**Kick-off: cordless robotic pool cleaner**

We need a battery-powered robotic pool cleaner for a pool-care brand that sells online to private owners. They want a clean pool with no cable or hose, and they will lift, empty and maintain the machine themselves. Plan for 20,000 a year. It is an upper-middle product: cost matters, but a leak or a return costs us more.

- Clean the floor and walls of a 10 x 5 m pool, up to 2 m deep, in a two-hour run on one charge. Allow 75 W for the running machine.
- Hold 3 L of wet leaves and sand, up to 3 kg, and keep back grains of 0.2 mm. The owner empties it without tools and without turning the machine over.
- Stay within 480 x 450 x 310 mm and 10 kg dry. One person must be able to lift it from the water while it is still full.
- Use the brand's charger: 29.4 V, 2 A, for 25.2 V lithium packs. Its plug nose is 30 x 15 mm, rounded at one short end, with two sprung contacts 18 mm apart and a barb on each long side.
- Electrics to IP68, in chlorinated water and strong sun. The battery must pass UN 38.3.
- The owner's phone must reach it when it comes up to the waterline.
- Out of the water, a child must not be able to touch a turning propeller.
- Survive a 0.8 m drop in its carton. Parts that wear on the pool floor must be replaceable at home with a screwdriver at most.

The maker is an injection moulder with a hand assembly line. The budget pays for one mould per part drawing, so left, right, front and rear must share parts where they can. Assembly uses hand drivers and small presses.

# The design

**1. What the brief asks of the machine**

Four cases set the sizes:
- Running: 75 W for two hours is 150 Wh.
- Climbing: the machine needs a force into the wall, since its weight gives none there.
- Lifting: 9 kg of machine and an estimated 10 L of trapped water make about 190 N. I allow twice that for a jerk.
- Depth: 2 m of water is 0.2 bar on every sealed joint.

**2. The pump's jet presses the machine down**

A propeller on a vertical shaft draws water through the floor slot and filter and throws it out of the top. A rearward outlet would push the machine along but not against a wall. At an estimated 13 m³/h, 3.6 kg/s leaves the nozzle at about 1.9 m/s, so the reaction is 3.6 x 1.9 = 7 N. Two foam floats of about 0.2 L each, high under the shoulders, cut the weight under water to an estimated 2.3 N and keep the machine upright.

The propeller is 63 mm across and runs with just over 1 mm of clearance in a tube. Fifteen vanes above it straighten the flow.

**3. Dirt comes out of the top**

A bottom door would make the owner turn 9 kg over. Instead, a canister stands over the inlet under a hinged lid and lifts out by two finger loops. It holds 2.9 L to its rim, and the space under the shut lid takes it past 3 L. Six panels of 100-micron mesh give about 540 cm² of window, so water passes at 3.6 L/s / 540 cm² = 0.07 m/s. A sprung flap shuts the inlet when the pump stops.

**4. Two tracks, two motors, and no brush motor**

Four driven wheels would need a further drive to each front wheel. A track does that itself, and the front wheel then turns the brush: 50 inner teeth on a 12-tooth gear raise 31 rpm to 129 rpm. A separate brush motor would add another sealed shaft.

The battery fills the rear, so the drive motors can't sit on the rear axle. A 30-tooth gear on the wheel's 58 teeth, 88 mm between centres, moves them forward.

- Available: 3 N m x 58/30 = 5.8 N m, or 5.2 N m after losses, at 31 rpm.
- Needed: even the full dry weight with dirt, 12 kg, takes 59 N per track x 64 mm = 3.8 N m. The brush takes an estimated 0.3 x 50/12 = 1.25 N m. The sum is 5.0 N m.
- Teeth: 3 N m / 30 mm = 100 N on a face 12 mm wide, module 2, gives about 12 MPa in the acetal gear.

The track is moulded 8 mm short on a loop of 990 mm, so stretch replaces a tensioner. All four wheels are one moulding.

**5. Two sealed blocks**

Motors and main board share one block; cells, charging inlet and switch have another. A battery fault then never opens the motor seals. Each block closes on a 3 mm O-ring in a groove 2.3 mm deep, a squeeze of 23%. The drive shafts are stainless 316 and run in twin-lip seals. The hood's bearing seats are bored after moulding, to 20.92 mm for a 21 mm bearing.

The charger fixes seven cells in series (29.4 / 4.2 V). One row of 3.5 Ah cells gives 88 Wh, too little. Two in parallel give 25.2 V x 7 Ah = 176 Wh.

**6. Lifting and draining**

The handle is at the front, so the machine hangs tail down and water leaves through a flap and grid in the rear. The bar is 12.5 x 20.7 mm, cored from below, with twelve zigzag ribs against twist. An upward jerk of 380 N pries the tray about its rear edge, so each of its two screws takes 190 x 36 / 19 = 360 N over 10.3 mm of full thread, about 2.8 MPa in shear.

**7. Radio, and the child's finger**

The radio stands in a post at a front corner, which comes up early when the machine climbs. A tee held in the body's wall takes knocks off the post's foot.

The gaps between the vanes are about 12 mm at the bore, wide enough for a finger, so three rings, 1 mm thick and 5 mm high, join the vanes at their foot. The motors also run only while the two charge contacts are under water.

**8. Materials and making**

At 20,000 a year, moulds pay for nearly everything.
- Glass-filled PP: chassis, motor housing and propeller, for stiffness in pool water.
- ASA: body, handle, trim, grid, latch plate and post, for sun.
- PC: tinted lid and light guide. PC-ABS: battery block and switch.
- PP: wheels, covers, side plates, brush rollers, canister, ducts and flaps. Acetal: gears, sleeves, bushes, latch and roller support.
- TPU: tracks. TPE: brush rings and canister seal. Foam: floats, moulded.
- Zinc: motor brackets, die-cast, then turned so that nose and gearhead pilot run true, and drilled.
- Stainless steel: output shafts turned and ground, charge pins headed, flap rod cut from wire, springs wound.
- Plated steel: cell links, stamped. Mesh and fish paper: die-cut. Circuit boards: FR4, surface-mounted.

Bought: gear motors, pump motor, cells, bearings, seals, O-rings, radio, M12 connectors, relief vent, pole hook and screws.

**9. Cables**

One five-core lead joins the blocks. Two cores per pole share the 6 A limit, so each 4 A contact carries 3 A. A second lead runs through two clips on the chassis to the radio.

**10. Assembly**

1. Build and close the motor block, with its drive gears on, and the battery block.
2. Fit brush bushes, brushes on their support, and post to the chassis.
3. Drop in the motor block, screw on the battery block and plug in both leads.
4. Stand the inlet channel in its slot, and slip an O-ring over the pump's housing.
5. Add brush gears, wheels, tracks, wheel covers and side plates.
6. Screw down the body with floats, trim, handle and grid.
7. Add propeller, outlet tube, canister and lid.

For service, the brush rings unbutton in place. The side plate clears the track's lugs by 1 mm, so a track should slide off once its two wheel covers are prised off with a screwdriver.

**11. Check against the brief**

- Size: met, 432 x 400 x 283 mm of 480 x 450 x 310 mm, with tracks fitted and brush fins unbent.
- Mass: met, 9.1 kg against 10 kg.
- Two hours at 75 W: to be tested with new cells, missed with worn ones. New cells give 176 / 75 = 2.35 h by their rating, with 15% to spare for age and the voltage lost in the charging diode. Cells of 3.2 Ah in the same size cost less, but give 161 Wh and would fall short after a loss of 7%. Cells usually count as worn out once they have lost 20%, which leaves 141 Wh or 1.9 h, so how many runs the 15% lasts is to be tested; the draw must fall to 70 W, or the buyer say how worn a pack must still last two hours. The pump alone takes 2.3 A x 25.2 V = 58 W, which leaves 17 W for tracks, brushes and boards. The brushes' estimated 2 x 0.3 N m x 13.5 rad/s = 8 W needs about 16 W at the motors, so their drag must be measured and, if confirmed, cut.
- Pool floor: the belt speed is 0.21 m/s. In two hours that is 1,500 m x 0.23 m of slot, about seven times the 50 m² floor. Coverage is to be tested.
- Walls: to be tested empty, missed with a sandy load. At an assumed friction of 0.5, 7 N holds 3.5 N; less the machine's 2.3 N, that leaves about 0.2 kg of sand. The controller must therefore clean the walls first and the floor last; how much sand the machine has gathered by then is to be tested. If it is over 0.2 kg, the jet or the floats must grow. After the floor it may be too heavy to climb back within reach of hand and phone, so a hook for the owner's pole, which catches the handle, is to come in the box; it isn't in the model yet.
- 3 L and 3 kg: volume met with the lid shut, 2.9 L plus about 204 x 141 x 15 mm = 0.4 L above the rim; strength to be tested.
- 0.2 mm grains: missed. The mesh stops them, but there are gaps of about 0.5 mm round the inlet channel, where it passes the bay's floor and enters the canister. Suction must shut a soft lip in each gap; with the pump off, air and water must still get out, and the canister must seat easily. The lips' shape and softness have to be worked out and tried. Two other ways are shut. The pump's housing comes up through the bay's floor with a gap of about 0.3 mm, so an O-ring stretched round it lies against the floor from below, where suction draws it tight. Air vents in the lid outside the canister's seal would let grains in, so the air there leaves by a notch in the lid's collar round the outlet tube, into the nozzle; about 1% of the filtered water runs back through it. The lid on the bay's rim and the drain flap seat hard on hard; if trials show grains passing, they need soft strips.
- Emptying without tools: met; a finger opens the latch, and the canister lifts out upward.
- Charger: met for the 30 x 15 mm nose and its contacts; the socket is 31 x 16 mm with contacts 18 mm apart and a window for each barb. The buyer must still give the barbs' size and place, and the polarity.
- IP68 at 2 m, life in chlorine and sun, UN 38.3, the drop, the full lift and phone range: to be tested. At 176 Wh, the battery is over the 100 Wh limit for simplified shipping, so the buyer must ask his carriers about class 9 goods.
- Child's finger: met by the rings between the vanes. The cut-out in air is to be tested, but alone it would come too late: the contacts lie about 140 mm below the propeller, which still turns as it leaves the water. Between two vanes, at the inner ring, the gap is 2 x 16 mm x sin 12° - 1.6 mm = 5.1 mm. From ring to ring it is 4.5 mm, and the slots in the tube's side are 5.2 mm high. The test finger for the youngest children is 5.6 mm thick. The rings cover about 13% of the way between the vanes; what they cost in flow and in force on the wall is to be tested.
- Wear parts: met for the brush rings; changing a track at home is to be tested.
- Shared moulds: met for wheels, tracks, side plates, brushes and floats.
- Hand drivers and small presses: missed for the pack, whose links are welded and leads soldered; buy it ready-made, or equip the line.
- Cost: not costed.

Other weak spots: track tension rests on an estimate of 40 N in each run, and over-chlorinated water attacks acetal. Before release, measure the tension, also after creep, and soak the acetal parts.

**12. Grit past the filter**

The model that follows doesn't have the two soft lips round the inlet channel. They hold up the sale and the moulds.

design.py (build123d, millimetres) builds the pieces and their assembly, and ends with product, the parts list, where each made piece names the folder of its shop programs. Its other words: bodies: what moves as one, the first standing still; joins: how the copies of a body hold; joints: a tree, each at 0 in the pose drawn; after: joints that move first; holds_by: the pair that keeps a setting, or hand, or load; stops: copies that meet at the end of a range; couples: gears, screws, belts and cables; springs: their two ends; cables: drawn only; order: each copy with the way it comes from, and how far; show: about six seconds of the product at work; comes_out: pulls right out; window: a spring in windows of both bodies; limbs: a latch, tab or flap that bends as part of its piece; yearly: how many are made in a year; spec: the ratings, loads, sizes and flows of such a product; drives: what moves each axis; tools: tool points with their payload. Part 1 of 4:

FILE: design.py
"""Cordless tracked pool cleaner. x runs to the robot's left, y to its rear, z up; the large mouldings share that origin."""
import math
from functools import cache

from build123d import *


# Mouldings
WALL = 2.5
DRAFT = 1
FINE = 0.6  # draft of deep faces and of seats
SHUT = 3.5  # draft of edges along which the mould's halves shut on each other
CORNER_R, ROOT_R, GROOVE_R = 1.5, 0.7, 0.8  # inside corners between walls, the roots of ribs and bosses, and where walls meet in a V
GATE_ROOM = 1  # left free beside a gate's vestige
PILOT, CLEAR, BOSS_D = 3.2, 4.4, 8.5  # for 4 mm thread-forming screws
SMALL_PILOT, SMALL_CLEAR, SMALL_BOSS = 2.3, 3.2, 6.5  # for 2.9 mm ones
CORD, GROOVE_W, GROOVE_H = 3, 4, 2.3  # O-rings of the sealed blocks
SMALL_RING_D = 7.5  # recess of an O-ring 4 x 1.5
SIDES = (1, -1)  # left, right

# Tracks and wheels
AXLE_Y, AXLE_Z = 147, 69
TRACK_X, TRACK_W = 178, 44
BAND_IN, BAND_OUT, LUG_R, LUG_W = 62, 66, 58.5, 30.4
TRACK_RIBS, TRACK_TEETH = 48, 39  # two lugs to a rib: stretched over the wheels, the 96 lugs have the pitch of a wheel's 39 teeth, 10.31
TRACK_STRETCH = 2  # each bend of the moulded track falls this far short of its wheel: 0.8 %, or 40 N in each run
BAND_R, BEND_Y = (BAND_IN + BAND_OUT) / 2, AXLE_Y - TRACK_STRETCH
RIB_PITCH = (4 * BEND_Y + 2 * math.pi * BAND_R) / TRACK_RIBS
WEAR_MARKS = range(6, TRACK_RIBS, 12)  # the ribs that carry one
WHEEL_X = 142  # the wheel's inner face; its own z runs outward from here
WHEEL_GEAR_W, WHEEL_WEB, WHEEL_W, HUB_L, HUB_CUP = 17, 3, 52, 40, 14
DRUM_IN, DRUM_OUT, SLEEVE_D, STUB_D, THRUST_D, WHEEL_SPOKES = 55.5, 58, 26, 20, 32, 8
COVER_FINS, COVER_BARBS, COVER_SPIGOT = 20, 5, DRUM_IN - 0.9
SLEEVE_KEY = (2.2, 6)  # width and depth
BEAD_R, COVER_CATCH, BEAD_SLOPE = DRUM_IN - 0.65, WHEEL_W - 3.2, 40  # the drum's bead: its crest, where its back begins, and how that leans from the axis
PLATE_X, PLATE_ARM_Y, PLATE_ARM_Z, PLATE_ARM_W, PLATE_ARM_T = 199, 19, 29, 14, 4.4
PLATE_HOOK_Y, PLATE_PEG_Z, PLATE_PEG_D = 16.9, 38, 14  # floor of the arms' notches; the chassis's pegs

# Gears
MODULE = 2
WHEEL_TEETH, DRIVE_TEETH, RING_TEETH, BRUSH_TEETH = 58, 30, 50, 12
GEAR_X, GEAR_W = 143, 12
DRIVE_ANGLE, BRUSH_ANGLE = 14.5, 52  # below the line of the axles
DRIVE_REACH, BRUSH_REACH = MODULE * (WHEEL_TEETH + DRIVE_TEETH) / 2, MODULE * (RING_TEETH - BRUSH_TEETH) / 2
MOTOR_Y = AXLE_Y - DRIVE_REACH * math.cos(math.radians(DRIVE_ANGLE))
MOTOR_Z = AXLE_Z - DRIVE_REACH * math.sin(math.radians(DRIVE_ANGLE))
BRUSH_Y = -AXLE_Y - BRUSH_REACH * math.cos(math.radians(BRUSH_ANGLE))
BRUSH_Z = AXLE_Z - BRUSH_REACH * math.sin(math.radians(BRUSH_ANGLE))

# Brush
BRUSH_R, BRUSH_FINS, BRUSH_RING_L, BRUSH_RING_T = 41.7, 14, 41, 3.5  # the fins, of 50 Shore A, reach 2.6 below the tracks: the floor bends them over with 1 N in all
BRUSH_X, BRUSH_STAGGER, BRUSH_TAB, STUD_D = 8, 8, 5, 3  # inner end of the brushes, and the angle between neighbours' fins; their tabs, and the roller's studs
ROLLER_D, ROLLER_X, ROLLER_END, SQUARE, SQUARE_L = 32, 5, 133, 11, 12  # the square stops short of its socket's floor, which clears its gate
BUSH_D, BUSH_FLANGE, JOURNAL_D, ROLLER_SEAT, ROLLER_BEAD = 22, 28, 16, 23.92, 23.2
SUPPORT_SCREWS_Z, SUPPORT_BOSS_L, ROLLER_BEARING_X = (17, 79), 7, 6.5

# Chassis
CHASSIS_X, CHEEK_R, SHROUD_X = 140, 66, 154
FLOOR_Z, FLOOR_TOP = 10, 13
FRONT_WALL_Y, FRONT_WALL_TOP, REAR_WALL_Y = -126, 88, 140.5
FRONT_WALL = [(FRONT_WALL_Y + 3.15, FRONT_WALL_TOP), (FRONT_WALL_Y + 4, FLOOR_Z)]  # its rear face
SLOT_W, SLOT_L, INLET_Y = 230, 25, -87  # suction slot
POST_SCREWS = ((-166, 104), (-150, 109))  # y, z
BODY_SCREWS_FRONT, BODY_SCREWS_REAR = (100, -45), (104, 145.5)
SUPPORT_SCREWS, SUPPORT_SEAT = [(0, z) for z in SUPPORT_SCREWS_Z], FRONT_WALL_Y - SUPPORT_BOSS_L
LEAD_X, LEAD_Z, LEAD_CLIPS_Y = -131.5, 112, (-112, -45)  # the radio's lead

# Body: the left halves of its outlines, from the middle of the rear to the middle of the front
HEM_Z, SIDE_HEM_Z, WAIST_Z, FLANK_Z, CREASE_Z, RIM_Z = 100, 143, 150, 186, 227, 240
WAIST = [(0, 212), (65, 210), (112, 204), (142, 193), (160, 178), (170, 148), (176, 85), (178, 0), (177, -75), (173, -130), (165, -167), (152, -190), (134, -201), (105, -204), (55, -205), (0, -205)]
FLANK = [(0, 209), (63, 207), (109, 201), (137, 190), (154, 175), (164, 146), (169, 85), (171, 0), (170, -75), (167, -128), (159, -163), (146, -185), (129, -196), (102, -199), (54, -200), (0, -200)]
CREASE = [(0, 202), (60, 200), (104, 196), (129, 187), (143, 171), (151, 143), (155, 85), (156, 0), (155, -73), (152, -122), (147, -154), (137, -173), (121, -181), (97, -183), (52, -183), (0, -183)]
RIM = [(0, 199), (59, 197), (101, 193), (123, 184), (136, 167), (142, 140), (145, 85), (145, 0), (144, -72), (141, -118), (138, -148), (131, -166), (116, -172), (94, -173), (50, -173), (0, -173)]
FRONT_HEM = [(0, HEM_Z), (100, HEM_Z), (121, SIDE_HEM_Z)]  # x, z
REAR_HEM = [(0, 108), (112, 108), (150, SIDE_HEM_Z)]
LEDGE_Z, COAMING_Z = 231, 243
BAY_X, BAY_FRONT, BAY_REAR, BAY_R = 123.5, -138.5, 165, 20
BAY_LOW, BAY_HIGH, BAY_WALL = 33.5, 140.5, 3  # its two floors
BAY_RIB_Y, BAY_GUIDE_Y = 20, 7
HANDLE_X, HANDLE_REAR, HANDLE_FRONT, BAR_Y = 113, -149, -191, -179
TRIM_SEAM = [(131, -168), (128, -181), (122, -191), (112, -199), (104, -215)]
TRIM_Z, TRIM_LAND_Z, PLATFORM_Z, BAR_Z, SCOOP_Z, SCOOP_X = 186, 206, 202, 207, 158, 67
HANDLE_TABS, TAB_SEAT, BAR_CLIPS = (70, 92), 1, (-72, 0, 72)
BAR_FOOT_Z, BAR_ROUND, BAR_RIBS, BAR_RIB_PITCH, BAR_RIB_SLANT = TRIM_Z + 0.3, 3.5, 12, 16, 45  # the bar's underside, its rear edge and the ribs inside it
GUSSET_X = 62.5
HANDLE_SCREW, TRIM_SCREW = (88, -168), (112.5, -187)
POST_AT, POST_D, POST_FOOT, POST_TOP = (-134, -194.5), 24, 126, 205
POST_STEM_X, POST_TEE_Y, POST_TEE_TOP = -131.5, -178, 180
LEDGE_VENTS = [(side * x, y) for side in SIDES for x, y in ((134, 75), (128, -135))]
FLOAT_Y, FLOAT_L, FLOAT_H, FLOAT_PEGS, PEG_D, PEG_L = -30, 184, 42, (137, 60), 5, 24
GRID_OUTLINE = [(72, 156), (88, 190), (84, 216), (-84, 216), (-88, 190), (-72, 156)]  # x, z
DRAIN_SEAT, DRAIN_AXIS, DRAIN_X, DRAIN_OPEN = 167.4, (169.5, 202), 57, 45
GRID_SCREW, GRID_GATE_W = (69, 203), 6

# Lid
LID_EDGE = [(0, 195), (59, 193), (100, 189), (120, 181), (132, 165), (138, 139), (141, 85), (141, 0), (140, -72), (137, -118), (133, -148), (128, -172), (112, -198), (85, -212), (45, -218), (0, -219)]
LID_SHOULDER = [(0, 191), (58, 189), (96, 185), (112, 177), (122, 161), (127, 137), (129, 85), (129, 0), (128, -72), (127, -118), (125, -148), (121, -170), (106, -194), (82, -206), (44, -212), (0, -213)]
LID_INSET = [(0, 179), (52, 178), (80, 174), (92, 166), (98, 152), (101, 132), (103, 85), (103, 0), (102, -72), (101, -118), (100, -146), (98, -164), (88, -184), (70, -194), (38, -200), (0, -201)]
LID_Z, LID_TOP, LID_FRONT, LID_WALL, CROWN_R = 238, 262, -167, 3, 2000
PUMP_Y, NOZZLE_R, NOZZLE_TOP = 83, 42, 280
NOZZLE_MOUTH = [(0, 121), (14, 119), (26, 112), (33, 102), (33, 92), (28, 84), (18, 78), (9, 77), (0, 77)]
THUMB_Y = -137.5
VENTS = [(0, 181), (0, -114)]  # none between the canister's seal and the coaming, where the water is filtered
HINGE_X, HINGE_RIB_STEP, HINGE_Y, HINGE_Z, LID_OPEN = 74, 9.5, 182, 247, 100
HINGE_LUG_R, HINGE_LUG_T, HINGE_HOLE, HINGE_NOTCH_Y = 5.5, 4.6, 3.98, 178
BADGE_W, BADGE_L, BADGE_Y, BADGE_Z, BADGE_SCREW_X = 90, 24, -159.5, 258.5, 34
LATCH_Y, LATCH_T, CATCH_Z, LATCH_SWING = -150.6, 1.3, 225, 7
LATCH_LIP_ROOT, LATCH_LIP_TIP = 233, (-167, 223)  # the lip's underside, 21 clear of the handle's bar

# Canister: its inside, as (x, z) of the side and (y, z) of the rear and front walls
CAN_WALL, CAN_TOP, SHELF_Z, KINK_Z = 2, 242.5, 165, 120
CAN_FLOOR = BAY_LOW + 0.5 + CAN_WALL
CAN_SIDE = [(102, CAN_TOP), (89, SHELF_Z), (67, CAN_FLOOR)]
CAN_REAR = [(28, CAN_TOP), (-2, KINK_Z), (-46, CAN_FLOOR)]
CAN_FRONT = [(-66, SHELF_Z), (-54, CAN_FLOOR)]
CAN_BROW = [(-113, CAN_TOP), (-108, SHELF_Z)]
REAR_WINDOW = [(5.5, 228), (90, 228), (72, KINK_Z), (60, 51), (5.5, 51)]
FRONT_WINDOW = [(5.5, 148), (75, 148), (62, 62), (5.5, 62)]
UPPER_WINDOW = [(17, 228), (5, 178), (-102, 178), (-106, 228)]
LOWER_WINDOW = [(0, 156), (-9, KINK_Z), (-41, 58), (-49, 58), (-58, 156)]
MESH_T, MESH_LAP, KINK_R = 0.3, 2.5, 20
SEAL_X, SEAL_FRONT, SEAL_REAR, SEAL_R, SEAL_TOP = 109.5, -122.5, 36, 9.5, 247.5
LIP_REACH, LIP_RISE, LID_RIB_IN, LID_RIB_TIP = 6.3, 3.3, 4.4, 249.4  # the lid's rib bends the lip down by 1
FLAP_AXIS, FLAP_X, FLAP_FRONT, FLAP_OPEN, FLAP_RIB_PITCH = (-68.5, 170.5), 86, -106, 70, 26
FLAP_ROD_D, FLAP_ROD_L, FLAP_ROD_SEAT, FLAP_ROD_KNURL = 3, 2 * (FLAP_X + 9), 2.92, 7
SPRING_X, SPRING_WIRE, SPRING_R, SPRING_TURNS, SPRING_PITCH = -77, 0.6, 2.3, 8, 0.65
DUCT_X, DUCT_Y = 80, 10.5  # half sizes of the inlet channel's mouth
FUNNEL_W, FUNNEL_H = 6.5, 20  # fins under the canister's socket lead it onto that mouth

# Motor block
BASE_Z, HOOD_Z, HOOD_TOP, HOOD_WALL, BASE_RIB_TOP = 20, 26, 88, 3, 36
HOOD_X, HOOD_FRONT, HOOD_REAR, HOOD_R = 129, 25, 120, 13
BLOCK_SCREW_Y = (HOOD_FRONT - 8, HOOD_REAR + 8)
CLOSING_SCREWS_X, MOUNT_SCREWS_X = (-114, -24, 24, 114), (-70, 70)
GEARHEAD_X, GEARHEAD_PCD = 116, 28
BRACKET_T, BRACKET_FOOT, BRACKET_FOOT_H, BRACKET_SCREW_Y, BRACKET_SCREW_X = 4.3, 8, 20, 20, 129.5
BRACKET_NOSE, BRACKET_NOSE_L, BRACKET_PILOT, BRACKET_PILOT_L = 20.9, 3.4, 22.02, 2.65  # in the hood's bore; round the gearhead's boss
SHAFT_X, SHAFT_END, SHAFT_D, SET_SCREW_X, BEARING_X, CROSS_PIN_X = 119.5, 160, 12, 123, 128, 144
GEAR_SEAT_D, SEAL_SEAT_END, SEAL_LEAD_IN = 10, 140, 2.2  # the seal's lips pass clear over the gear's seat and its cross hole, and open on a cone
BEARING_SEAT, HOOD_BOSS_END = 20.92, WHEEL_X - 1
TOWER_TOP, PUMP_D, PUMP_L, PUMP_SCREW_X, PUMP_SHAFT_END = 152.5, 52, 80, 20.5, 184
SOCKET_AT, SOCKET_FLAT, RING_RECESS = (82, 103), 7, 1.2
DESICCANT_AT, DESICCANT_D, DESICCANT_L = (0, 40), 14, 18
MAIN_BOARD, MAIN_BOARD_AT = (190, 33), (0, 99, 53)  # it hangs in the hood, parts down, so that all is plugged in before the base goes on
MAIN_BOARD_HOLES = [(-91, 12), (91, 12), (-33, -12), (33, -12)]
BOARD_T, BOARD_R = 1.6, 2
PUMP_PLUG, DRIVE_PLUG, POWER_PLUG, RADIO_PLUG = (0, 97), (7, 110), (72, 95), (-72, 95)  # x, y under the main board
PROP_R, PROP_Z, PROP_RISE, PROP_BLADES, PROP_SWEEP = 31.5, 212, 6, 4, 66  # 13 m3/h for 0.14 N m at 2,800 rpm
TUBE_R, TUBE_TOP, VANES, TUBE_SCREW_X = 32.5, 250, 15, 45
GUARD_RINGS = (16.5, 22, 27.5)  # radii

# Battery block
CASE_X, CASE_H, CASE_R, CASE_Y, COVER_Y, PANEL_Y = 134, 42, 65, 150, 144, 205
CASE_SCREWS_X, CASE_MOUNTS_X, CASE_EAR_Z, COVER_RIB_END = (-120, -72, -24, 24, 72, 120), (-96, 96), 49, 172
GLAND_AT, VENT_AT, GLAND_RING_SEAT = (116, 92), (-116, 92), 0.8
CELL_PITCH, CELL_L, CELL_SHOULDER, CELLS_IN_SERIES, PACK_Y = 19.5, 65, 63.8, 7, 171
LINK_T, LINK_W = 0.3, 29
PANEL_BOARD, PANEL_BOARD_AT = (224, 52), (0, 194, AXLE_Z)
PANEL_BOARD_HOLES = [(x, z) for x in (-107, 0, 107) for z in (-19, 19)]
PACK_PLUG, LEAD_PLUG, CHARGE_PLUG, SENSE_PLUG, THERMISTOR_PLUG = (80, 84), (96, 84), (93, 54), (-96, 69), (-82, 69)  # x, z on its back
LAMP_D, LAMP_HOLE, LAMP_SLOT, LOCATING_X = 3.8, 4.1, 5.1, -12  # the middle pair of holes locates the light guide; the far ones are slots
LAMPS = [(38, 3), (38, -3), (LOCATING_X, 5), (LOCATING_X, -5), (-92, 0)]  # x, and height above the axle
SLIDER_X, SLIDER_TRAVEL, CHARGE_PINS_X = -52, 5, (84, 102)
PANEL_X, INLET_HALF, INLET_FLOOR, INLET_CATCH = 122, (15.5, 8), 1.2, (10, 2.8)  # the charger's socket: half sizes, floor, and the windows in which its plug catches
PIN_HEAD_FLATS, PIN_HEAD_H, PIN_L, PIN_THREAD = 9, 2, 8, 7


def plane_at(along, at, level, way=1):
    """The plane square to an axis at that level; at gives the other two coordinates, in x, y, z order."""
    origin, normal = list(at), [0, 0, 0]
    origin.insert("XYZ".index(along), level)
    normal["XYZ".index(along)] = way
    return Plane(origin, x_dir=(0, 1, 0) if along == "X" else (1, 0, 0), z_dir=normal)


def lean(height, draft=DRAFT):
    return abs(height) * math.tan(math.radians(draft))


def on_line(points, z):
    """Where a profile of (u, z) points, listed downward, stands at height z."""
    (u0, z0), (u1, z1) = next(((a, b) for a, b in zip(points, points[1:]) if z >= b[1]), points[-2:])
    return u0 + (u1 - u0) * (z - z0) / (z1 - z0)


def mirrored(points):
    """A half outline and its mirror image, as one."""
    return list(points) + [(-u, v) for u, v in points[::-1] if abs(u) > 1e-6]


def grown(points, by):
    """A polygon with every side moved outward."""
    turn = math.copysign(1, sum(a[0] * b[1] - b[0] * a[1] for a, b in zip(points, points[1:] + points[:1])))
    out = []
    for a, b, c in zip(points[-1:] + points[:-1], points, points[1:] + points[:1]):
        m, n = (Vector(q[1] - p[1], p[0] - q[0]).normalized() * turn for p, q in ((a, b), (b, c)))
        out.append(tuple(Vector(b) + (m + n) * by / (1 + m.dot(n)))[:2])
    return out


def outline(points, along="Z", level=0, r=0):
    """A flat face square to an axis; r rounds all its corners, or each by its own radius."""
    spots = [plane_at(along, p, level).origin for p in points]
    face = Face(Wire.make_polygon(spots))
    for corner, radius in zip(spots, r if isinstance(r, (list, tuple)) else [r] * len(spots)):
        if radius:
            face = face.fillet_2d(radius, [face.vertices().sort_by_distance(corner)[0]])
    return face


class Prism(BasePartObject):
    """An outline drawn out along an axis from root to tip, narrowing by the draft."""

    def __init__(self, points, root, tip, along="Z", draft=DRAFT, r=0, mode=Mode.ADD):
        first, less = outline(points, along, root, r), lean(tip - root, draft)
        if draft:
            last = outline(grown(list(points), -less), along, tip, [k and max(k - less, 0.1) for k in r] if isinstance(r, (list, tuple)) else r and max(r - less, 0.1))
            solid = Solid.make_loft([first.outer_wire(), last.outer_wire()], ruled=True)
        else:
            solid = Solid.extrude(first, plane_at(along, (0, 0), tip - root).origin)
        super().__init__(solid, mode=mode)


class Rib(Prism):
    """A drafted block between two values of each coordinate; those along its axis are root and tip."""

    def __init__(self, x, y, z, along="Z", draft=DRAFT, r=0, mode=Mode.ADD):
        spans = [x, y, z]
        root, tip = spans.pop("XYZ".index(along))
        (u0, u1), (v0, v1) = map(sorted, spans)
        super().__init__([(u0, v0), (u1, v0), (u1, v1), (u0, v1)], root, tip, along, draft, r, mode)


class Boss(BasePartObject):
    """Round bosses or holes along an axis, d across at the root, narrowing by the draft; at: one place or a list."""

    def __init__(self, at, d, root, tip, along="Z", draft=DRAFT, mode=Mode.ADD):
        planes = [plane_at(along, spot, root, math.copysign(1, tip - root)) for spot in (at if isinstance(at, list) else [at])]
        height = abs(tip - root)
        solids = [Solid.make_cone(d / 2, d / 2 - lean(height, draft), height, p) if draft else Solid.make_cylinder(d / 2, height, p) for p in planes]
        super().__init__(Part(solids), mode=mode)


class Pilot(Boss):
    """Holes for thread-forming screws, wider at the end from which their pins draw."""

    def __init__(self, at, root, tip, along="Z", d=PILOT, mode=Mode.SUBTRACT):
        super().__init__(at, d + 0.1, root, tip, along, FINE, mode)


class Turned(BasePartObject):
    """A profile of (radius, z) points revolved about z."""

    def __init__(self, points, mode=Mode.ADD):
        super().__init__(Solid.revolve(outline(points, "Y"), 360, Axis.Z), mode=mode)


def corners(shape, x=None, y=None, z=None, longer=0, way=1):
    """The edges, with their middles inside the spans given, at which two faces meet in a sharp inside corner; way -1: in an outside one."""
    sides, sharp = {}, ShapeList()
    for face in shape.faces():
        for edge in face.edges():
            sides.setdefault(edge, []).append(face)
    for edge, faces in sides.items():
        middle = edge @ 0.5 if len(faces) == 2 and edge.length > longer else None
        if middle is not None and all(not ends or ends[0] <= at <= ends[1] for ends, at in zip((x, y, z), middle)):
            m, n = (face.normal_at(middle) for face in faces)
            if way * n.cross(m).dot(edge % 0.5) > 0.5:
                sharp.append(edge)
    return sharp


def both(at):
    """A place on the left, and its twin on the right."""
    return [(side * at[0], at[1]) for side in SIDES]


def span(middle, half):
    return middle - half, middle + half


def polar(r, degrees, z=0):
    return Vector(r * math.cos(math.radians(degrees)), r * math.sin(math.radians(degrees)), z)


def hexagon(flats):
    return [tuple(polar(flats / math.sqrt(3), 60 * k))[:2] for k in range(6)]


def ring(half, z, like):
    """The smooth closed curve through a half outline and its mirror image, parametrised like the outline given."""
    steps = [math.dist(a, b) for a, b in zip(like, like[1:])]
    marks = [sum(steps[:k]) for k in range(len(like))]
    ends = math.dist(*half[:2]) / steps[0], math.dist(*half[-2:]) / steps[-1]
    return Wire([Edge.make_spline([Vector(side * x, y, z) for x, y in half], [Vector(side * ends[0], 0), Vector(-side * ends[1], 0)], parameters=marks, scale=False) for side in SIDES])


def normals(half):
    ends = [(-half[1][0], half[1][1]), *half, (-half[-2][0], half[-2][1])]
    ways = [(Vector(b) - Vector(a)).normalized() / math.dist(a, b) + (Vector(c) - Vector(b)).normalized() / math.dist(b, c) for a, b, c in zip(ends, ends[1:], ends[2:])]
    return [Vector(-way.Y, way.X).normalized() for way in ways]


def spread(half, by):
    """A half outline moved outward."""
    return [(x + n.X * by, y + n.Y * by) for (x, y), n in zip(half, normals(half))]


def sculpt(levels, creases=(), wall=0):
    """A solid lofted through (z, half outline) levels, creased at the levels named by their index; wall gives the room inside."""
    rings = []
    for k, (z, half) in enumerate(levels):
        (z0, below), (z1, above) = levels[max(k - 1, 0)], levels[min(k + 1, len(levels) - 1)]
        depths = [wall * math.hypot(1, (Vector(a) - Vector(b)).dot(n) / (z1 - z0)) for a, b, n in zip(above, below, normals(half))]
        rings.append(ring([(x - n.X * d, y - n.Y * d) for (x, y), n, d in zip(half, normals(half), depths)], z, levels[0][1]))
    stops = [0, *creases, len(levels) - 1]
    with BuildPart() as form:
        for a, b in zip(stops, stops[1:]):
            loft([Face(wire) for wire in rings[a:b + 1]], ruled=b - a == 1, clean=False)
    return form.part


def gear_face(teeth, tip, root, fat, z):
    """Involute teeth of 20 degrees, one of them on +x; fat is added to each flank."""
    pitch = MODULE * teeth / 2
    base = pitch * math.cos(math.radians(20))
    roll = lambda r: math.tan(math.acos(base / r)) - math.acos(base / r)
    half = lambda r: math.degrees(math.pi / 2 / teeth + fat / base + roll(pitch) - roll(max(r, base)))
    low, edges = max(root, base) if base > root + 0.3 else root, []
    for k in range(teeth):
        spot = lambda r, way, k=k: polar(r, 360 * k / teeth + way * half(r), z)
        for way in (-1, 1):
            flank = [spot(r, way) for r in (low, (low + tip) / 2, tip)][::-way]
            foot = [Edge.make_line(*[spot(root, way), spot(low, way)][::-way])] if low > root else []
            edges += [*foot, Edge.make_three_point_arc(*flank), Edge.make_line(spot(tip, -1), spot(tip, 1))] if way < 0 else [Edge.make_three_point_arc(*flank), *foot]
        edges.append(Edge.make_line(spot(root, 1), spot(root, -1, k + 1)))
    return Face(Wire(edges))


class Gear(BasePartObject):
    """Drafted teeth from z = root to z = tip; inner: the room inside a ring of inner teeth."""

    def __init__(self, teeth, root, tip, inner=False, mode=Mode.ADD):
        pitch, less = MODULE * teeth / 2, lean(tip - root, FINE)
        outer, under, fat = (pitch + 1.3 * MODULE, pitch - 0.54 * MODULE, 0.05 + less) if inner else (pitch + MODULE, pitch - 1.25 * MODULE, -0.05)
        faces = [gear_face(teeth, outer - d, under - d, fat - d, z) for z, d in ((root, 0), (tip, less))]
        super().__init__(Solid.make_loft([f.outer_wire() for f in faces], ruled=True), mode=mode)


# ---------------------------------------------------------------- body, handle, lid, post

@cache
def skin(wall=0):
    """The body's outer form, or the room inside a wall of it."""
    below = HEM_Z - 5 - wall
    return sculpt([(below, spread(WAIST, lean(WAIST_Z - below))), (WAIST_Z, WAIST), (FLANK_Z, FLANK), (CREASE_Z, CREASE), (RIM_Z - wall, RIM)], (1, 3), wall)


@cache
def hem(lift=0):
    """All that lies under the body's lower edge: it clears the tracks, and hangs down between them."""
    with BuildPart() as under:
        for edge, reach in ((FRONT_HEM, -400), (REAR_HEM, 400)):
            Prism(mirrored([(x, z + lift) for x, z in edge[1:]] + [(400, SIDE_HEM_Z + lift), (400, -100)]), 0, reach, "Y", 0)
    return under.part


def seam_outline(by=0):
    """The outline of the front trim and the handle together, from above."""
    return grown(mirrored([(HANDLE_X + 0.3, HANDLE_REAR + 0.3), (HANDLE_X + 0.3, TRIM_SEAM[0][1]), *TRIM_SEAM]), by)


@cache
def hollows(by=0):
    """What is sunk into the body's form, grown by a wall: the lid's ledge, the handle's pocket and the post's dent."""
    with BuildPart() as sunk:
        add(sculpt([(LEDGE_Z - by, spread(LID_EDGE, 1.4 + by)), (RIM_Z + 5, spread(LID_EDGE, 1.7 + by))]))
        fillet(sunk.edges().group_by(Axis.Z)[0], CORNER_R + by)
        Rib((-200, 200), (TRIM_SEAM[0][1] - 2, -260), (0, 300), draft=0, mode=Mode.SUBTRACT)
        with BuildPart() as pocket:
            Prism(seam_outline(by + lean(RIM_Z + 6 - TRIM_Z, FINE)), RIM_Z + 6, TRIM_Z - by, draft=FINE)
            fillet(corners(pocket, y=(TRIM_SEAM[0][1] + 5 if by else TRIM_SEAM[1][1] + 3, 0), z=(0, RIM_Z), way=-1), CORNER_R + by)
        with BuildPart() as scoop:
            Rib(span(0, SCOOP_X + 4.5 + by), (HANDLE_REAR - 2 + by, -230), (TRIM_Z + 1, SCOOP_Z - WALL - by))
            fillet(corners(scoop, z=(0, TRIM_Z), way=-1), CORNER_R + by)
        Boss(POST_AT, POST_D + 4 + 2 * by, CREASE_Z, SIDE_HEM_Z - 8, draft=FINE)
    return sunk.part


@cache
def bay(by=0, top=COAMING_Z + 2):
    """The filter bay, grown by a wall: deep under the canister, shallow over the motor block."""
    with BuildPart() as room:
        Rib(span(0, BAY_X + by), (BAY_FRONT - by, BAY_REAR + by), (COAMING_Z + 2, BAY_LOW - 10), r=BAY_R + by)
        Prism(grown([(-142, 270), (-142, 200), (-112, 90), (-110, BAY_LOW), (2, BAY_LOW), (13, BAY_HIGH), (200, BAY_HIGH), (200, 270)], by), -200, 200, "X", 0, [0, 0, 20 - by, 2 + by, 2 + by, 4 - by, 0, 0], Mode.INTERSECT)
        fillet(corners(room, z=(0, LEDGE_Z), way=-1), CORNER_R + by)
        Rib((-200, 200), (-300, 300), (top, 300), draft=0, mode=Mode.SUBTRACT)
    return room.part


def grid_window(by=0):
    """The opening in the rear of the body that the grid fills."""
    with BuildPart() as window:
        Prism(grown(GRID_OUTLINE, by + 0.3), 220, 180, "Y", r=10 + by)
        Rib(span(0, GRID_GATE_W / 2 + GATE_ROOM), (220, 200), span(GRID_OUTLINE[0][1], GATE_ROOM + 0.3), "Y")  # clears the grid's gate
    return window.part


def post_slot():
    """The body slides over the post's tee here, and closes on it at the top"""
    with BuildPart() as slot:
        Rib(span(POST_STEM_X, 4.4), (POST_AT[1] + 9, POST_TEE_Y + 4), (SIDE_HEM_Z - 1, POST_TEE_TOP + 1), draft=SHUT)
    return slot.part


def make_body():
    with BuildPart() as lug:  # two of these carry each hinge pin
        Prism([(BAY_REAR + 1.5, COAMING_Z - 3), (BAY_REAR + 1.5, LEDGE_Z - 1), (HINGE_Y + HINGE_LUG_R + 1.5, LEDGE_Z - 1), (HINGE_Y + HINGE_LUG_R - 0.4, HINGE_Z + HINGE_LUG_R), (HINGE_Y - 2.4, HINGE_Z + HINGE_LUG_R)], -3, 3, "X", 0, [0, 0, 0, HINGE_LUG_R - 0.1, HINGE_LUG_R - 0.1])
        Rib(span(0, HINGE_LUG_T / 2), span(HINGE_Y, 20), (LEDGE_Z - 1, HINGE_Z + 6), draft=FINE, mode=Mode.INTERSECT)
    with BuildPart() as gusset:  # behind the pump
        Prism([(111, BAY_HIGH - 1), (BAY_REAR - 0.5, BAY_HIGH - 1), (BAY_REAR + 0.5, 196), (BAY_REAR - 7, 196)], -3, 3, "X", 0)
        Rib((-1.6, 1.6), (100, 180), (BAY_HIGH - 1, 197), draft=FINE, mode=Mode.INTERSECT)
    with BuildPart() as rest:  # the canister's rim rests here
        Prism([(SEAL_X - 5, BAY_HIGH - 1), (BAY_X - 0.5, BAY_HIGH - 1), (BAY_X + 1, CAN_TOP - WALL), (SEAL_X - 5, CAN_TOP - WALL)], *span(BAY_RIB_Y, 3), "Y", 0)
        Rib((SEAL_X - 3.5, 150), span(BAY_RIB_Y, 1.8), (BAY_HIGH - 1, CAN_TOP - WALL), draft=FINE, mode=Mode.INTERSECT)
    with BuildPart() as guide:  # it steers the canister's middle bar forward, toward the inlet
        Prism([(BAY_GUIDE_Y + 7, BAY_HIGH - 0.5), (BAY_GUIDE_Y + 5.5, BAY_HIGH - 0.5), (BAY_GUIDE_Y, BAY_HIGH - 14), (BAY_GUIDE_Y - 1, 62), (BAY_GUIDE_Y - 0.5, 62)], -3, 3, "X", 0)
        Rib((-1.8, 1.8), (-10, 30), (60, BAY_HIGH), draft=FINE, mode=Mode.INTERSECT)
    with BuildPart() as room:
        add(skin(WALL))
        add(hollows(WALL), mode=Mode.SUBTRACT)
        Rib((-200, 200), (TRIM_SEAM[0][1] + 5, -260), (RIM_Z, LEDGE_Z - WALL), mode=Mode.SUBTRACT)  # the groove under the rim ends behind the pocket
        fillet(corners(room, z=(LEDGE_Z - 2, RIM_Z), longer=50, way=-1), GROOVE_R)
        fillet(corners(room, span(0, TRIM_SEAM[1][0]), (TRIM_SEAM[0][1], 0), (PLATFORM_Z, LEDGE_Z - 2), way=-1) + corners(room, span(0, HANDLE_X - 8), z=(WAIST_Z, TRIM_Z), way=-1), CORNER_R)
        fillet(corners(room, span(POST_AT[0], POST_D), z=(WAIST_Z, CREASE_Z), longer=20, way=-1), ROOT_R)
    with BuildPart() as body:
        add(skin())
        add(room.part, mode=Mode.SUBTRACT)
        add(hem(), mode=Mode.SUBTRACT)
        add(hollows(), mode=Mode.SUBTRACT)
        add(bay(BAY_WALL, LEDGE_Z - 1))
        Rib(span(0, BAY_X + 2.4), (BAY_FRONT - 2.4, BAY_REAR + 2.4), (LEDGE_Z - 0.5, COAMING_Z), r=BAY_R + 2.4)  # coaming under the lid
        fillet(corners(body, span(0, BAY_X + 4), (BAY_FRONT - 4, BAY_REAR + 4), span(LEDGE_Z, WALL + 0.5)), CORNER_R)
        Prism(grown(GRID_OUTLINE, -4), BAY_REAR - 0.5, DRAIN_SEAT, "Y", r=6)  # seat of the drain flap
        Boss(both((TUBE_SCREW_X, PUMP_Y)), BOSS_D, BAY_HIGH - 1, BAY_HIGH - 11)
        add(bay(), mode=Mode.SUBTRACT)
        with Locations(*both((GUSSET_X, 0))):
            add(gusset.part)
        add([rest.part, rest.part.mirror(Plane.YZ)])
        fillet(corners(body, y=(0, BAY_REAR), z=(BAY_HIGH - 0.5, LEDGE_Z), longer=10), ROOT_R)
        Prism(mirrored([(52, BAY_REAR + 3), (58, BAY_REAR + 10), (58, HINGE_Y - 0.5)]), LEDGE_Z + 1, LEDGE_Z - 0.8, r=1, mode=Mode.SUBTRACT)  # panel between the hinges
        for x in (span(0, BADGE_W / 2 - 3), *[(side * (HANDLE_TABS[0] - 0.6), side * (HANDLE_TABS[1] + 0.6)) for side in SIDES]):  # seats behind the latch and under the handle's tabs
            Rib(x, (HANDLE_REAR - 3, HANDLE_REAR + 4), (LEDGE_Z + 1, LEDGE_Z - TAB_SEAT), mode=Mode.SUBTRACT)
        add(guide.part)
        for side in SIDES:
            with Locations(*[(side * HINGE_X + step, 0, 0) for step in span(0, HINGE_LUG_T - 0.2)]):
                add(lug.part)
            for x, reach in ((10, 171), (30, 171.1), (50, 171.3)):  # stops of the open lid
                Rib(span(side * x, 1.3), (BAY_REAR + 1.5, reach), (LEDGE_Z - 1, COAMING_Z - 3))
            Boss([(side * FLOAT_PEGS[0], y) for y in span(FLOAT_Y, FLOAT_PEGS[1])], PEG_D, LEDGE_Z - 2, LEDGE_Z - WALL - PEG_L)  # pegs of the float
        Boss((HINGE_Y, HINGE_Z), HINGE_HOLE, -100, 100, "X", 0, Mode.SUBTRACT)  # the hinge pins' ridges bite here
        Boss(LEDGE_VENTS, 3, LEDGE_Z + 1, LEDGE_Z - WALL - 0.5, draft=0, mode=Mode.SUBTRACT)  # the air under the shoulders escapes here, outside the coaming
        add(post_slot(), mode=Mode.SUBTRACT)
        Boss((0, PUMP_Y), 2 * TUBE_R + 1.7, BAY_HIGH - 1, BAY_HIGH + 5)  # pilot of the outlet tube
        fillet(body.edges(Select.NEW), 0.5)  # under the chamfer of the tube's foot
        Boss((0, PUMP_Y), PUMP_D + 8.3, BAY_HIGH + 6, BAY_HIGH - 4, mode=Mode.SUBTRACT)  # centres the bay on the pump's tower
        Rib(span(0, DUCT_X + 4.3), span(INLET_Y, DUCT_Y + 4.1), (BAY_LOW - 4, BAY_LOW + 1), draft=0, r=6, mode=Mode.SUBTRACT)  # passage of the inlet channel
        Rib(span(0, DRAIN_X - 3), (DRAIN_SEAT + 1, BAY_REAR - 4), (168, 197), "Y", r=3, mode=Mode.SUBTRACT)  # drain window
        add(grid_window(), mode=Mode.SUBTRACT)
        Rib((-16, 16), (HANDLE_REAR - 2, HANDLE_REAR + 4), (CATCH_Z - 9, CATCH_Z), "Y", 0, mode=Mode.SUBTRACT)  # catch of the latch
        Boss(both(GRID_SCREW), CLEAR, DRAIN_SEAT + 1, BAY_REAR - 4, "Y", 0, Mode.SUBTRACT)
        Pilot(both((TUBE_SCREW_X, PUMP_Y)), BAY_HIGH + 1, BAY_HIGH - 12)
        Boss(both(BODY_SCREWS_FRONT), CLEAR, BAY_LOW + 1, BAY_LOW - 4, draft=0, mode=Mode.SUBTRACT)
        Boss(both(BODY_SCREWS_REAR), CLEAR, BAY_HIGH + 1, BAY_HIGH - 4, draft=0, mode=Mode.SUBTRACT)
        Boss(both(HANDLE_SCREW) + both(TRIM_SCREW), CLEAR, TRIM_Z + 1, TRIM_Z - 4, draft=0, mode=Mode.SUBTRACT)
    return body.part


def tray(by=0, front=HANDLE_FRONT):
    """The handle's tray with the scoop for the fingers in its middle: its inside, grown by a wall."""
    section = mirrored([(HANDLE_X - WALL + 1, RIM_Z + 5), (HANDLE_X - 10, PLATFORM_Z), (SCOOP_X, PLATFORM_Z), (SCOOP_X - 3, SCOOP_Z)])
    with BuildPart() as room:
        Prism(grown(section, by), -140, front, "Y", 0, [0, 5 + by, 5.5 - by, 8 + by, 8 + by, 5.5 - by, 5 + by, 0])
        Prism([(HANDLE_REAR - WALL + by + 0.5, RIM_Z + 9), (HANDLE_REAR - 10 + by, SCOOP_Z - 9), (-260, SCOOP_Z - 9), (-260, RIM_Z + 9)], -200, 200, "X", 0, mode=Mode.INTERSECT)
        fillet(corners(room, y=(HANDLE_REAR - 12, 0), z=(0, RIM_Z), way=-1), CORNER_R + by)
    return room.part


@cache
def finger_way():
    """The fingers pass from the front, under the bar, into the scoop."""
    with BuildPart() as way:
        Rib(span(0, SCOOP_X + 10.5), (BAR_Y + 5, -250), (SCOOP_Z - 9, PLATFORM_Z + 1), draft=SHUT)
        Rib((-200, 200), (BAR_Y - 1, 0), (BAR_FOOT_Z, RIM_Z), draft=0, mode=Mode.SUBTRACT)  # the scoop's cheeks run on into the bar and carry it
        fillet(corners(way, y=(BAR_Y + 2, 0), z=span(BAR_FOOT_Z, 0.1), way=-1), CORNER_R)
    return way.part


def make_handle():
    half, top = HANDLE_X - 9, LEDGE_Z + 2
    back = [(BAR_Y + 0.5 + lean(PLATFORM_Z) - lean(z), z) for z in (RIM_Z + 9, SCOOP_Z - 9)]  # the bar's rear face, on which the fingers pull
    with BuildPart() as room:
        add(tray())
        Prism([*back, (-250, SCOOP_Z - 9), (-250, RIM_Z + 9)], -200, 200, "X", 0, mode=Mode.SUBTRACT)
        fillet(corners(room, y=span(BAR_Y, 2), z=(0, RIM_Z), way=-1), CORNER_R)
    with BuildPart() as grip:  # that face blends into the cheeks and the platforms
        add(tray(1))
        Rib((-200, 200), (BAR_Y - 1, BAR_Y + 4), (TRIM_Z - 3, BAR_Z - BAR_ROUND), draft=0, mode=Mode.INTERSECT)
        add(room.part, mode=Mode.SUBTRACT)
    with BuildPart() as handle:
        add(tray(WALL))
        add(skin(), mode=Mode.INTERSECT)
        add(tray(0, -250), mode=Mode.SUBTRACT)
        add(grip.part)
        add(finger_way(), mode=Mode.SUBTRACT)
        Rib(span(0, half), (HANDLE_FRONT, BAR_Y + 0.5), (PLATFORM_Z, BAR_FOOT_Z))  # the bar, cored from below
        Prism([(HANDLE_FRONT, PLATFORM_Z), (BAR_Y + 0.5, PLATFORM_Z), (on_line(back, BAR_Z), BAR_Z), (HANDLE_FRONT + 0.3, BAR_Z)], -half - 0.5, half + 0.5, "X", 0, [0, 0, BAR_ROUND, 2])
        with BuildPart(mode=Mode.SUBTRACT) as cores:
            core = (HANDLE_FRONT + WALL, BAR_Y - 2)
            Rib(span(0, half - 2.3), core, (TRIM_Z - 1, BAR_Z - WALL))
            for k in range(BAR_RIBS):  # a zigzag of ribs keeps the open section from twisting
                with Locations(Location(((k - (BAR_RIBS - 1) / 2) * BAR_RIB_PITCH, sum(core) / 2), BAR_RIB_SLANT * (-1) ** k)):
                    Rib((-1, 1), (-8, 8), (BAR_Z, TRIM_Z - 2), draft=FINE, mode=Mode.SUBTRACT)
            fillet(corners(cores, z=(TRIM_Z, BAR_Z), way=-1), ROOT_R)
        for x in BAR_CLIPS:  # notches in its front edge
            Rib(span(x, 6), (HANDLE_FRONT - 1, HANDLE_FRONT + 1), (BAR_Z + 1, PLATFORM_Z), mode=Mode.SUBTRACT)
        for side in SIDES:
            Rib([side * x for x in HANDLE_TABS], (HANDLE_REAR - 2, HANDLE_REAR + 3), (top, LEDGE_Z - TAB_SEAT), draft=0)  # tabs that lie in the body's seats
            Rib(span(side * HANDLE_SCREW[0], 1.2), (HANDLE_SCREW[1], BAR_Y - 1), (PLATFORM_Z - 1, BAR_FOOT_Z))  # ties the bar to the screw's boss
        Boss(both(HANDLE_SCREW), BOSS_D, PLATFORM_Z - 1, TRIM_Z)
        fillet(corners(handle, y=(BAR_Y - 1, 0), z=(TRIM_Z, PLATFORM_Z - 1), longer=8) + corners(handle, z=span(LEDGE_Z - TAB_SEAT, 0.5)), ROOT_R)
        Pilot(both(HANDLE_SCREW), TRIM_Z - 1, PLATFORM_Z - 2)
        Rib((-200, 200), (LID_FRONT - 1.5, HANDLE_REAR + 5), (top, LID_TOP), draft=-SHUT, mode=Mode.SUBTRACT)  # it passes under the lid
        Rib((-28, 28), (HANDLE_REAR + 2, HANDLE_REAR - 8), (RIM_Z + 1, CATCH_Z - 15), mode=Mode.SUBTRACT)  # way of the latch
    return handle.part


def make_front_trim():
    with BuildPart() as bosses:
        Boss(both(TRIM_SCREW), BOSS_D + 0.4, RIM_Z, TRIM_Z, draft=FINE)
        Pilot(both(TRIM_SCREW), TRIM_Z - 1, RIM_Z + 1)
    with BuildPart() as room:
        add(skin(WALL))
        add(bosses.part, mode=Mode.SUBTRACT)
    with BuildPart() as opening:  # for the handle
        add(tray(WALL + 0.3, -250))
        Rib((-101, 101), (-250, -150), (RIM_Z + 3, TRIM_Z - 1), draft=0)
        land = [(HANDLE_FRONT - lean(TRIM_LAND_Z - TRIM_Z + 2), TRIM_LAND_Z), (-250, TRIM_LAND_Z)]  # the strip before the bar ends flat
        Prism([(-130, TRIM_Z - 2), (HANDLE_FRONT, TRIM_Z - 2), *land, (-250, RIM_Z + 4), (-130, RIM_Z + 4)], -200, 200, "X", 0, mode=Mode.INTERSECT)
    with BuildPart() as trim:
        add(skin())
        add(room.part, mode=Mode.SUBTRACT)
        Prism(grown(mirrored(TRIM_SEAM), -0.3), TRIM_Z, RIM_Z + 2, draft=FINE, mode=Mode.INTERSECT)
        add(opening.part, mode=Mode.SUBTRACT)
        Boss(POST_AT, POST_D + 3, CREASE_Z, SIDE_HEM_Z, draft=FINE, mode=Mode.SUBTRACT)
        chamfer(corners(trim, z=(TRIM_Z + 1, TRIM_Z + 8), longer=10, way=-1), 1.5)  # blunts the inner edges where the seam crosses the wall at a slant
    return trim.part


def make_rear_grid():
    # The water leaves here when the robot is lifted
    axis_y, axis_z = DRAIN_AXIS
    duct_z = (162, 209)
    with BuildPart() as frame:  # what stands behind the face
        Rib(span(0, DRAIN_X + 4), (216, DRAIN_SEAT), (duct_z[0] - 0.6, duct_z[1] + 0.6), "Y", FINE, 4)
        Rib(span(0, DRAIN_X + 1.6), (DRAIN_SEAT - 1, 217), (duct_z[0] + 1.8, duct_z[1] - 1.8), "Y", FINE, 2, Mode.SUBTRACT)
        Boss(both(GRID_SCREW), BOSS_D + 0.6, 216, DRAIN_SEAT, "Y", FINE)
        Pilot(both(GRID_SCREW), DRAIN_SEAT - 1, 217, "Y", PILOT + 0.1)
        stop = axis_y + 22 * math.tan(math.radians(DRAIN_OPEN))
        for side in SIDES:
            Rib((side * (DRAIN_X - 4), side * (DRAIN_X + 2.5)), (216, stop), (axis_z - 22.3, axis_z - 20), "Y", FINE)  # stops of the flap
        Prism([(DRAIN_SEAT - 1, axis_z - 2.1), (axis_y + 2.1, axis_z - 2), (axis_y + 2.1, axis_z + 2), (DRAIN_SEAT - 1, axis_z + 2.1)], -DRAIN_X - 6, DRAIN_X + 6, "X", 0, [0, 1.9, 1.9, 0], Mode.SUBTRACT)  # its bearings
    with BuildPart() as room:
        add(skin(WALL))
        add(frame.part, mode=Mode.SUBTRACT)
    with BuildPart() as grid:
        Prism(GRID_OUTLINE, DRAIN_SEAT, 220, "Y", 0, 10)
        add(skin(), mode=Mode.INTERSECT)
        add(room.part, mode=Mode.SUBTRACT)
        fillet(corners(grid, y=(195, 220)), ROOT_R)
        cell = [(-7.5, 0), (-4, -3.4), (4, -3.4), (7.5, 0), (4, 3.4), (-4, 3.4)]
        spots = [(13.6 * column, 169.5 + 8.4 * row + 4.2 * (column % 2)) for column in range(-3, 4) for row in range(5 - column % 2)]
        extrude([outline([(x + u, z + v) for u, v in cell], "Y", 197) for x, z in spots], 25, dir=(0, 1, 0), mode=Mode.SUBTRACT)
    return grid.part


def make_drain_flap():
    # Suction holds it on its seat
    axis_y, axis_z = DRAIN_AXIS
    with BuildPart() as flap:
        Rib(span(0, DRAIN_X + 1.1), (axis_y, DRAIN_SEAT), (165, axis_z), "Y", r=1.5)
        Boss(DRAIN_AXIS, 3.6, -DRAIN_X - 3.4, DRAIN_X + 3.4, "X", 0)
        for x in (-36, -12, 12, 36):
            Rib(span(x, 0.7), (axis_y - 0.5, axis_y + 2.5), (169, axis_z - 3), "Y")
    return flap.part


@cache
def lid_form(wall=0):
    """The lid's outer form, or the room under a wall of it: a sloping shoulder, and a crown that rolls down at the front."""
    shoulder = sculpt([(LID_Z - wall, spread(LID_EDGE, 0.1)), (LID_Z + 2.5, LID_EDGE), (LID_Z + 12, LID_SHOULDER), (LID_TOP + 2, LID_INSET)], (1,), wall)
    top, front = LID_TOP - wall, LID_FRONT + wall
    with BuildPart() as crown:
        with BuildSketch(Plane.YZ):
            with BuildLine():
                ThreePointArc((205, top - 3.4), (20, top), (front + 13, top - 3.2))
                RadiusArc((front + 13, top - 3.2), (front, top - 16 + wall), -(14 - wall / 2))
                Polyline((front, top - 16 + wall), (front - 0.4, 222), (205, 222), (205, top - 3.4))
            make_face()
        revolve(axis=Axis((0, 0, LID_TOP - CROWN_R), (0, 1, 0)), revolution_arc=10)
    with BuildPart() as form:
        add(shoulder)
        add(crown.part.rotate(Axis((0, 0, LID_TOP - CROWN_R), (0, 1, 0)), -5), mode=Mode.INTERSECT)
        Rib(span(0, BADGE_W / 2 + 2 - wall), span(BADGE_Y + 0.5, BADGE_L / 2 + 1 - wall), (LID_Z - wall, BADGE_Z - wall), r=9 - wall)  # the bulge that carries the latch
        Prism(mirrored([(BADGE_W / 2 - 5, BADGE_Y - 12.3 + wall), (BADGE_W / 2 + 12, LID_FRONT + 0.3 + wall), (BADGE_W / 2 + 12, BADGE_Y)]), LID_Z - wall, LID_Z + 9 - wall)  # blends it into the front edge
        oval = lambda r: [(r * math.sin(math.radians(22.5 * k)), PUMP_Y + (r - 2) * math.cos(math.radians(22.5 * k))) for k in range(9)]
        add(sculpt([(LID_TOP - 4 - wall / 2, oval(NOZZLE_R + 5)), (LID_TOP + 2, oval(NOZZLE_R - 1)), (NOZZLE_TOP + wall / 20, NOZZLE_MOUTH)], (1,), wall * 0.85))  # the nozzle, with a blend round its foot
    return form.part

def seal_line(by, z):
    """The line of the canister's seal, grown outward; its front and rear are slightly bowed."""
    x, front, rear = SEAL_X + by, SEAL_FRONT - by, SEAL_REAR + by
    with BuildSketch(Plane.XY.offset(z)) as line:
        with BuildLine():
            ThreePointArc((-x, front + 2), (0, front), (x, front + 2))
            Line((x, front + 2), (x, rear - 2))
            ThreePointArc((x, rear - 2), (0, rear), (-x, rear - 2))
            Line((-x, rear - 2), (-x, front + 2))
        make_face()
        fillet(line.vertices(), SEAL_R + by)
    return line.sketch.face()


class SealBand(BasePartObject):
    """A drafted band along the seal's line, half wide to each side at its root; by moves it outward."""

    def __init__(self, half, root, tip, by=0, mode=Mode.ADD):
        with BuildPart() as band:
            for way, how in ((1, Mode.ADD), (-1, Mode.SUBTRACT)):
                loft([seal_line(by + way * half, root), seal_line(by + way * (half - lean(tip - root)), tip)], ruled=True, mode=how)
        super().__init__(band.part, mode=mode)


def make_lid():
    under = LID_TOP - 1
    with BuildPart() as ribs:
        Rib(span(0, BAY_X + 2.4), (BAY_FRONT - 2.4, BAY_REAR + 2.4), (under, COAMING_Z), r=BAY_R + 2.4)  # rests on the bay's coaming
        Rib(span(0, BAY_X + 0.6), (BAY_FRONT - 0.6, BAY_REAR + 0.6), (COAMING_Z - 1, under + 1), r=BAY_R + 0.6, mode=Mode.SUBTRACT)
        SealBand(1.05, under, LID_RIB_TIP, -LID_RIB_IN)  # presses on the lip of the canister's seal
        for side in SIDES:
            for step in (-1, 0, 1):  # three ribs carry each hinge
                Rib(span(side * HINGE_X + step * HINGE_RIB_STEP, 1.5), (122, HINGE_Y + 7 if step else 155), (under, HINGE_Z + 5.5))
            Rib(span(side * HINGE_X, HINGE_RIB_STEP + 1), (152.5, 155.5), (under, HINGE_Z + 5.5))
            for step in (-1, 1):
                Rib(span(side * HINGE_X + step * HINGE_RIB_STEP, 1.35), span(HINGE_Y, 13), (HINGE_Z + 5.6, HINGE_Z - 6), draft=FINE)
        Rib(span(0, BADGE_SCREW_X + 8), (BADGE_Y - 8.5, BADGE_Y + 9), (under, BADGE_Z - LID_WALL - 0.5), r=5)  # seat of the latch
    with BuildPart() as room:
        add(lid_form(LID_WALL))
        add(ribs.part, mode=Mode.SUBTRACT)
    with BuildPart() as lid:
        add(lid_form())
        fillet(corners(lid, y=(0, BAY_REAR), z=span(LID_TOP, 1.5)), LID_WALL)  # the nozzle's foot
        add(room.part, mode=Mode.SUBTRACT)
        with Locations((0, PUMP_Y)):  # collar round the outlet tube
            Turned([(NOZZLE_R - 2.3, TUBE_TOP - 3), (NOZZLE_R - 0.3, TUBE_TOP - 3), (NOZZLE_R + 0.9, LID_TOP - 2), (NOZZLE_R - 2.6, LID_TOP + 0.6)])
        fillet(corners(lid, span(0, SEAL_X), (SEAL_FRONT, BAY_REAR - 5), (LID_Z, LID_TOP - LID_WALL), 25), ROOT_R)  # the roots of the collar and of the ribs
        fillet(corners(lid, span(0, HINGE_X / 2), (HINGE_NOTCH_Y, 200)), CORNER_R)
        Rib(span(0, BADGE_W / 2 + 0.5), span(BADGE_Y, BADGE_L / 2 + 0.4), (LID_TOP + 2, BADGE_Z), r=8.4, mode=Mode.SUBTRACT)  # seat of the latch plate
        Rib(span(0, 18), span(THUMB_Y, 8.5), (LID_TOP, BADGE_Z - 0.2), draft=10, r=8.4, mode=Mode.SUBTRACT)  # a dish with ribs for the thumb
        for step, half in ((5, 8), (0, 12.5), (-5, 8)):
            Rib(span(0, half), span(THUMB_Y + step, 1.2), (BADGE_Z - 0.5, LID_TOP - 1.8), r=1.1)
        for side in SIDES:  # notches round the body's hinge lugs
            Rib(span(side * HINGE_X, 7.4), (HINGE_NOTCH_Y, 200), (LID_TOP + 1, LID_Z - 1), mode=Mode.SUBTRACT)
        Boss((HINGE_Y, HINGE_Z), 4.3, -150, 150, "X", 0, Mode.SUBTRACT)
        Boss(VENTS, 4, LID_TOP + 2, LID_Z + 10, draft=0, mode=Mode.SUBTRACT)
        Rib(span(0, 1.5), span(PUMP_Y - NOZZLE_R, 4), (TUBE_TOP - 4, LID_TOP - LID_WALL - 1.5), mode=Mode.SUBTRACT)  # notch in the collar: air from outside the canister's seal leaves here, into the nozzle
        Boss(both((BADGE_SCREW_X, BADGE_Y)), SMALL_BOSS + 0.4, BADGE_Z + 1, BADGE_Z - 5, mode=Mode.SUBTRACT)
    return lid.part


def make_latch_plate():
    with BuildPart() as plate:
        Rib(span(0, BADGE_W / 2), span(BADGE_Y, BADGE_L / 2), (BADGE_Z, BADGE_Z + 6.5), draft=3, r=8)
        fillet(plate.edges().group_by(Axis.Z)[-1], 2.5)
        Rib(span(0, BADGE_W / 2 - 2), span(BADGE_Y, BADGE_L / 2 - 2), (BADGE_Z - 0.1, BADGE_Z + 4.5), draft=3, r=6, mode=Mode.SUBTRACT)
        fillet(corners(plate), 1)
        Boss(both((BADGE_SCREW_X, BADGE_Y)), SMALL_BOSS, BADGE_Z + 5, BADGE_Z - 3.3)
        fillet(corners(plate), ROOT_R)
        Boss(both((BADGE_SCREW_X, BADGE_Y)), SMALL_PILOT, BADGE_Z - 4, BADGE_Z + 4.8, draft=0, mode=Mode.SUBTRACT)
    return plate.part


def make_latch():
    # One springy piece: a finger draws its sloping lip up and forward with about 15 N, and the hook swings out of the body
    seat, face, (y, z) = BADGE_Z - LID_WALL - 0.5, LATCH_Y - LATCH_T, LATCH_LIP_TIP
    with BuildPart() as latch:
        for edge in (BADGE_Y - 6, LATCH_Y):
            Rib(span(0, BADGE_SCREW_X + 6), (face, edge), (seat - 2.5, seat), "Y", FINE)
        Rib(span(0, 26), (face, LATCH_Y), (CATCH_Z - 7.5, seat - 1), "Y", 0)
        hook = [(LATCH_Y - 1, -0.2), (HANDLE_REAR + 2.3, -0.2), (HANDLE_REAR + 2.9, -0.8), (LATCH_Y + 0.3, -7.5), (LATCH_Y - 1, -7.5)]  # a flat holds the lid; a ramp leads the hook past the body
        Prism([(u, CATCH_Z + v) for u, v in hook], -14, 14, "X", 0)
        Prism([(face, LATCH_LIP_ROOT), (y, z), (y - 1.4, z + 2.1), (face, LATCH_LIP_ROOT + 3)], -26, 26, "X", 0, [0, 0.8, 0.8, 0])  # lip
        for side in SIDES:  # open slots for the screws
            Prism([(side * BADGE_SCREW_X + u, BADGE_Y + v) for u, v in ((-1.6, 1.6), (1.6, 1.6), (1.8, -9), (-1.8, -9))], seat - 4, seat + 1, "Z", 0, [1.5, 1.5, 0, 0], Mode.SUBTRACT)
    return latch.part


def wall_x(z):
    """The drafted inner face of the chassis's side."""
    return CHASSIS_X - 3.5 + lean(z - FLOOR_Z, FINE)


def make_post():
    """It holds the radio above the water when the robot has climbed a wall."""
    x, y = POST_AT
    r, face = POST_D / 2, -wall_x(POST_FOOT)
    with BuildPart() as post:
        with Locations(POST_AT):
            Turned([(0, POST_FOOT), (r + 0.7, POST_FOOT), (r - 0.2, POST_TOP - 3), (r - 3.5, POST_TOP), (4, POST_TOP), (2, POST_TOP - 0.8), (0, POST_TOP - 0.8)])
        Rib((face, face + 3.4), (y + 11, -143), (POST_FOOT, 99), draft=FINE)  # foot
        Rib((face, face + 3.4), (POST_TEE_Y + 1, -143), (POST_FOOT, POST_FOOT + 16), draft=FINE)
        Rib(span(POST_STEM_X, 2.2), (y + 9.5, POST_TEE_Y + 1.5), (POST_FOOT, POST_TEE_TOP), draft=FINE)  # a tee, held in the body's wall, takes knocks off the foot
        Rib((face, face + 12.4), (POST_TEE_Y - 0.3, POST_TEE_Y + 3.2), (POST_FOOT, POST_TEE_TOP), draft=FINE)
        Rib((face + 1, face + 13), (y + 6, -143), (POST_FOOT, POST_FOOT + WALL))
        fillet(corners(post, z=(POST_FOOT + 1, POST_TOP), longer=25), ROOT_R)
        with Locations(POST_AT):
            Turned([(0, POST_FOOT - 1), (r - 1.9, POST_FOOT - 1), (r - 2.8, POST_TOP - 4.5), (r - 4.6, POST_TOP - 2.8), (0, POST_TOP - 2.8)], Mode.SUBTRACT)
        Boss(POST_AT, 2.4, POST_TOP, POST_TOP - 4, draft=0, mode=Mode.SUBTRACT)  # air escapes here
        for u, z in POST_SCREWS:  # open slots for the screws
            Prism([(u - 2.2, z + 2.2), (u + 2.2, z + 2.2), (u + 2.4, 98), (u - 2.4, 98)], face - 1, face + 5, "X", 0, [2.1, 2.1, 0, 0], Mode.SUBTRACT)
    return post.part


# ---------------------------------------------------------------- chassis, tracks, wheels, brush

def on_track(run):
    """The frame on the track's loop that far rearward of the middle of its top run, along the band's neutral line: z outward, y along the band."""
    straight, bend = 2 * BEND_Y, math.pi * BAND_R
    half, run = divmod((run + BEND_Y) % (2 * (straight + bend)), straight + bend)
    return Rot(-180 * half, 0, 0) * Pos(0, min(run, straight) - BEND_Y, 0) * Rot(-180 * max(run - straight, 0) / bend, 0, 0)
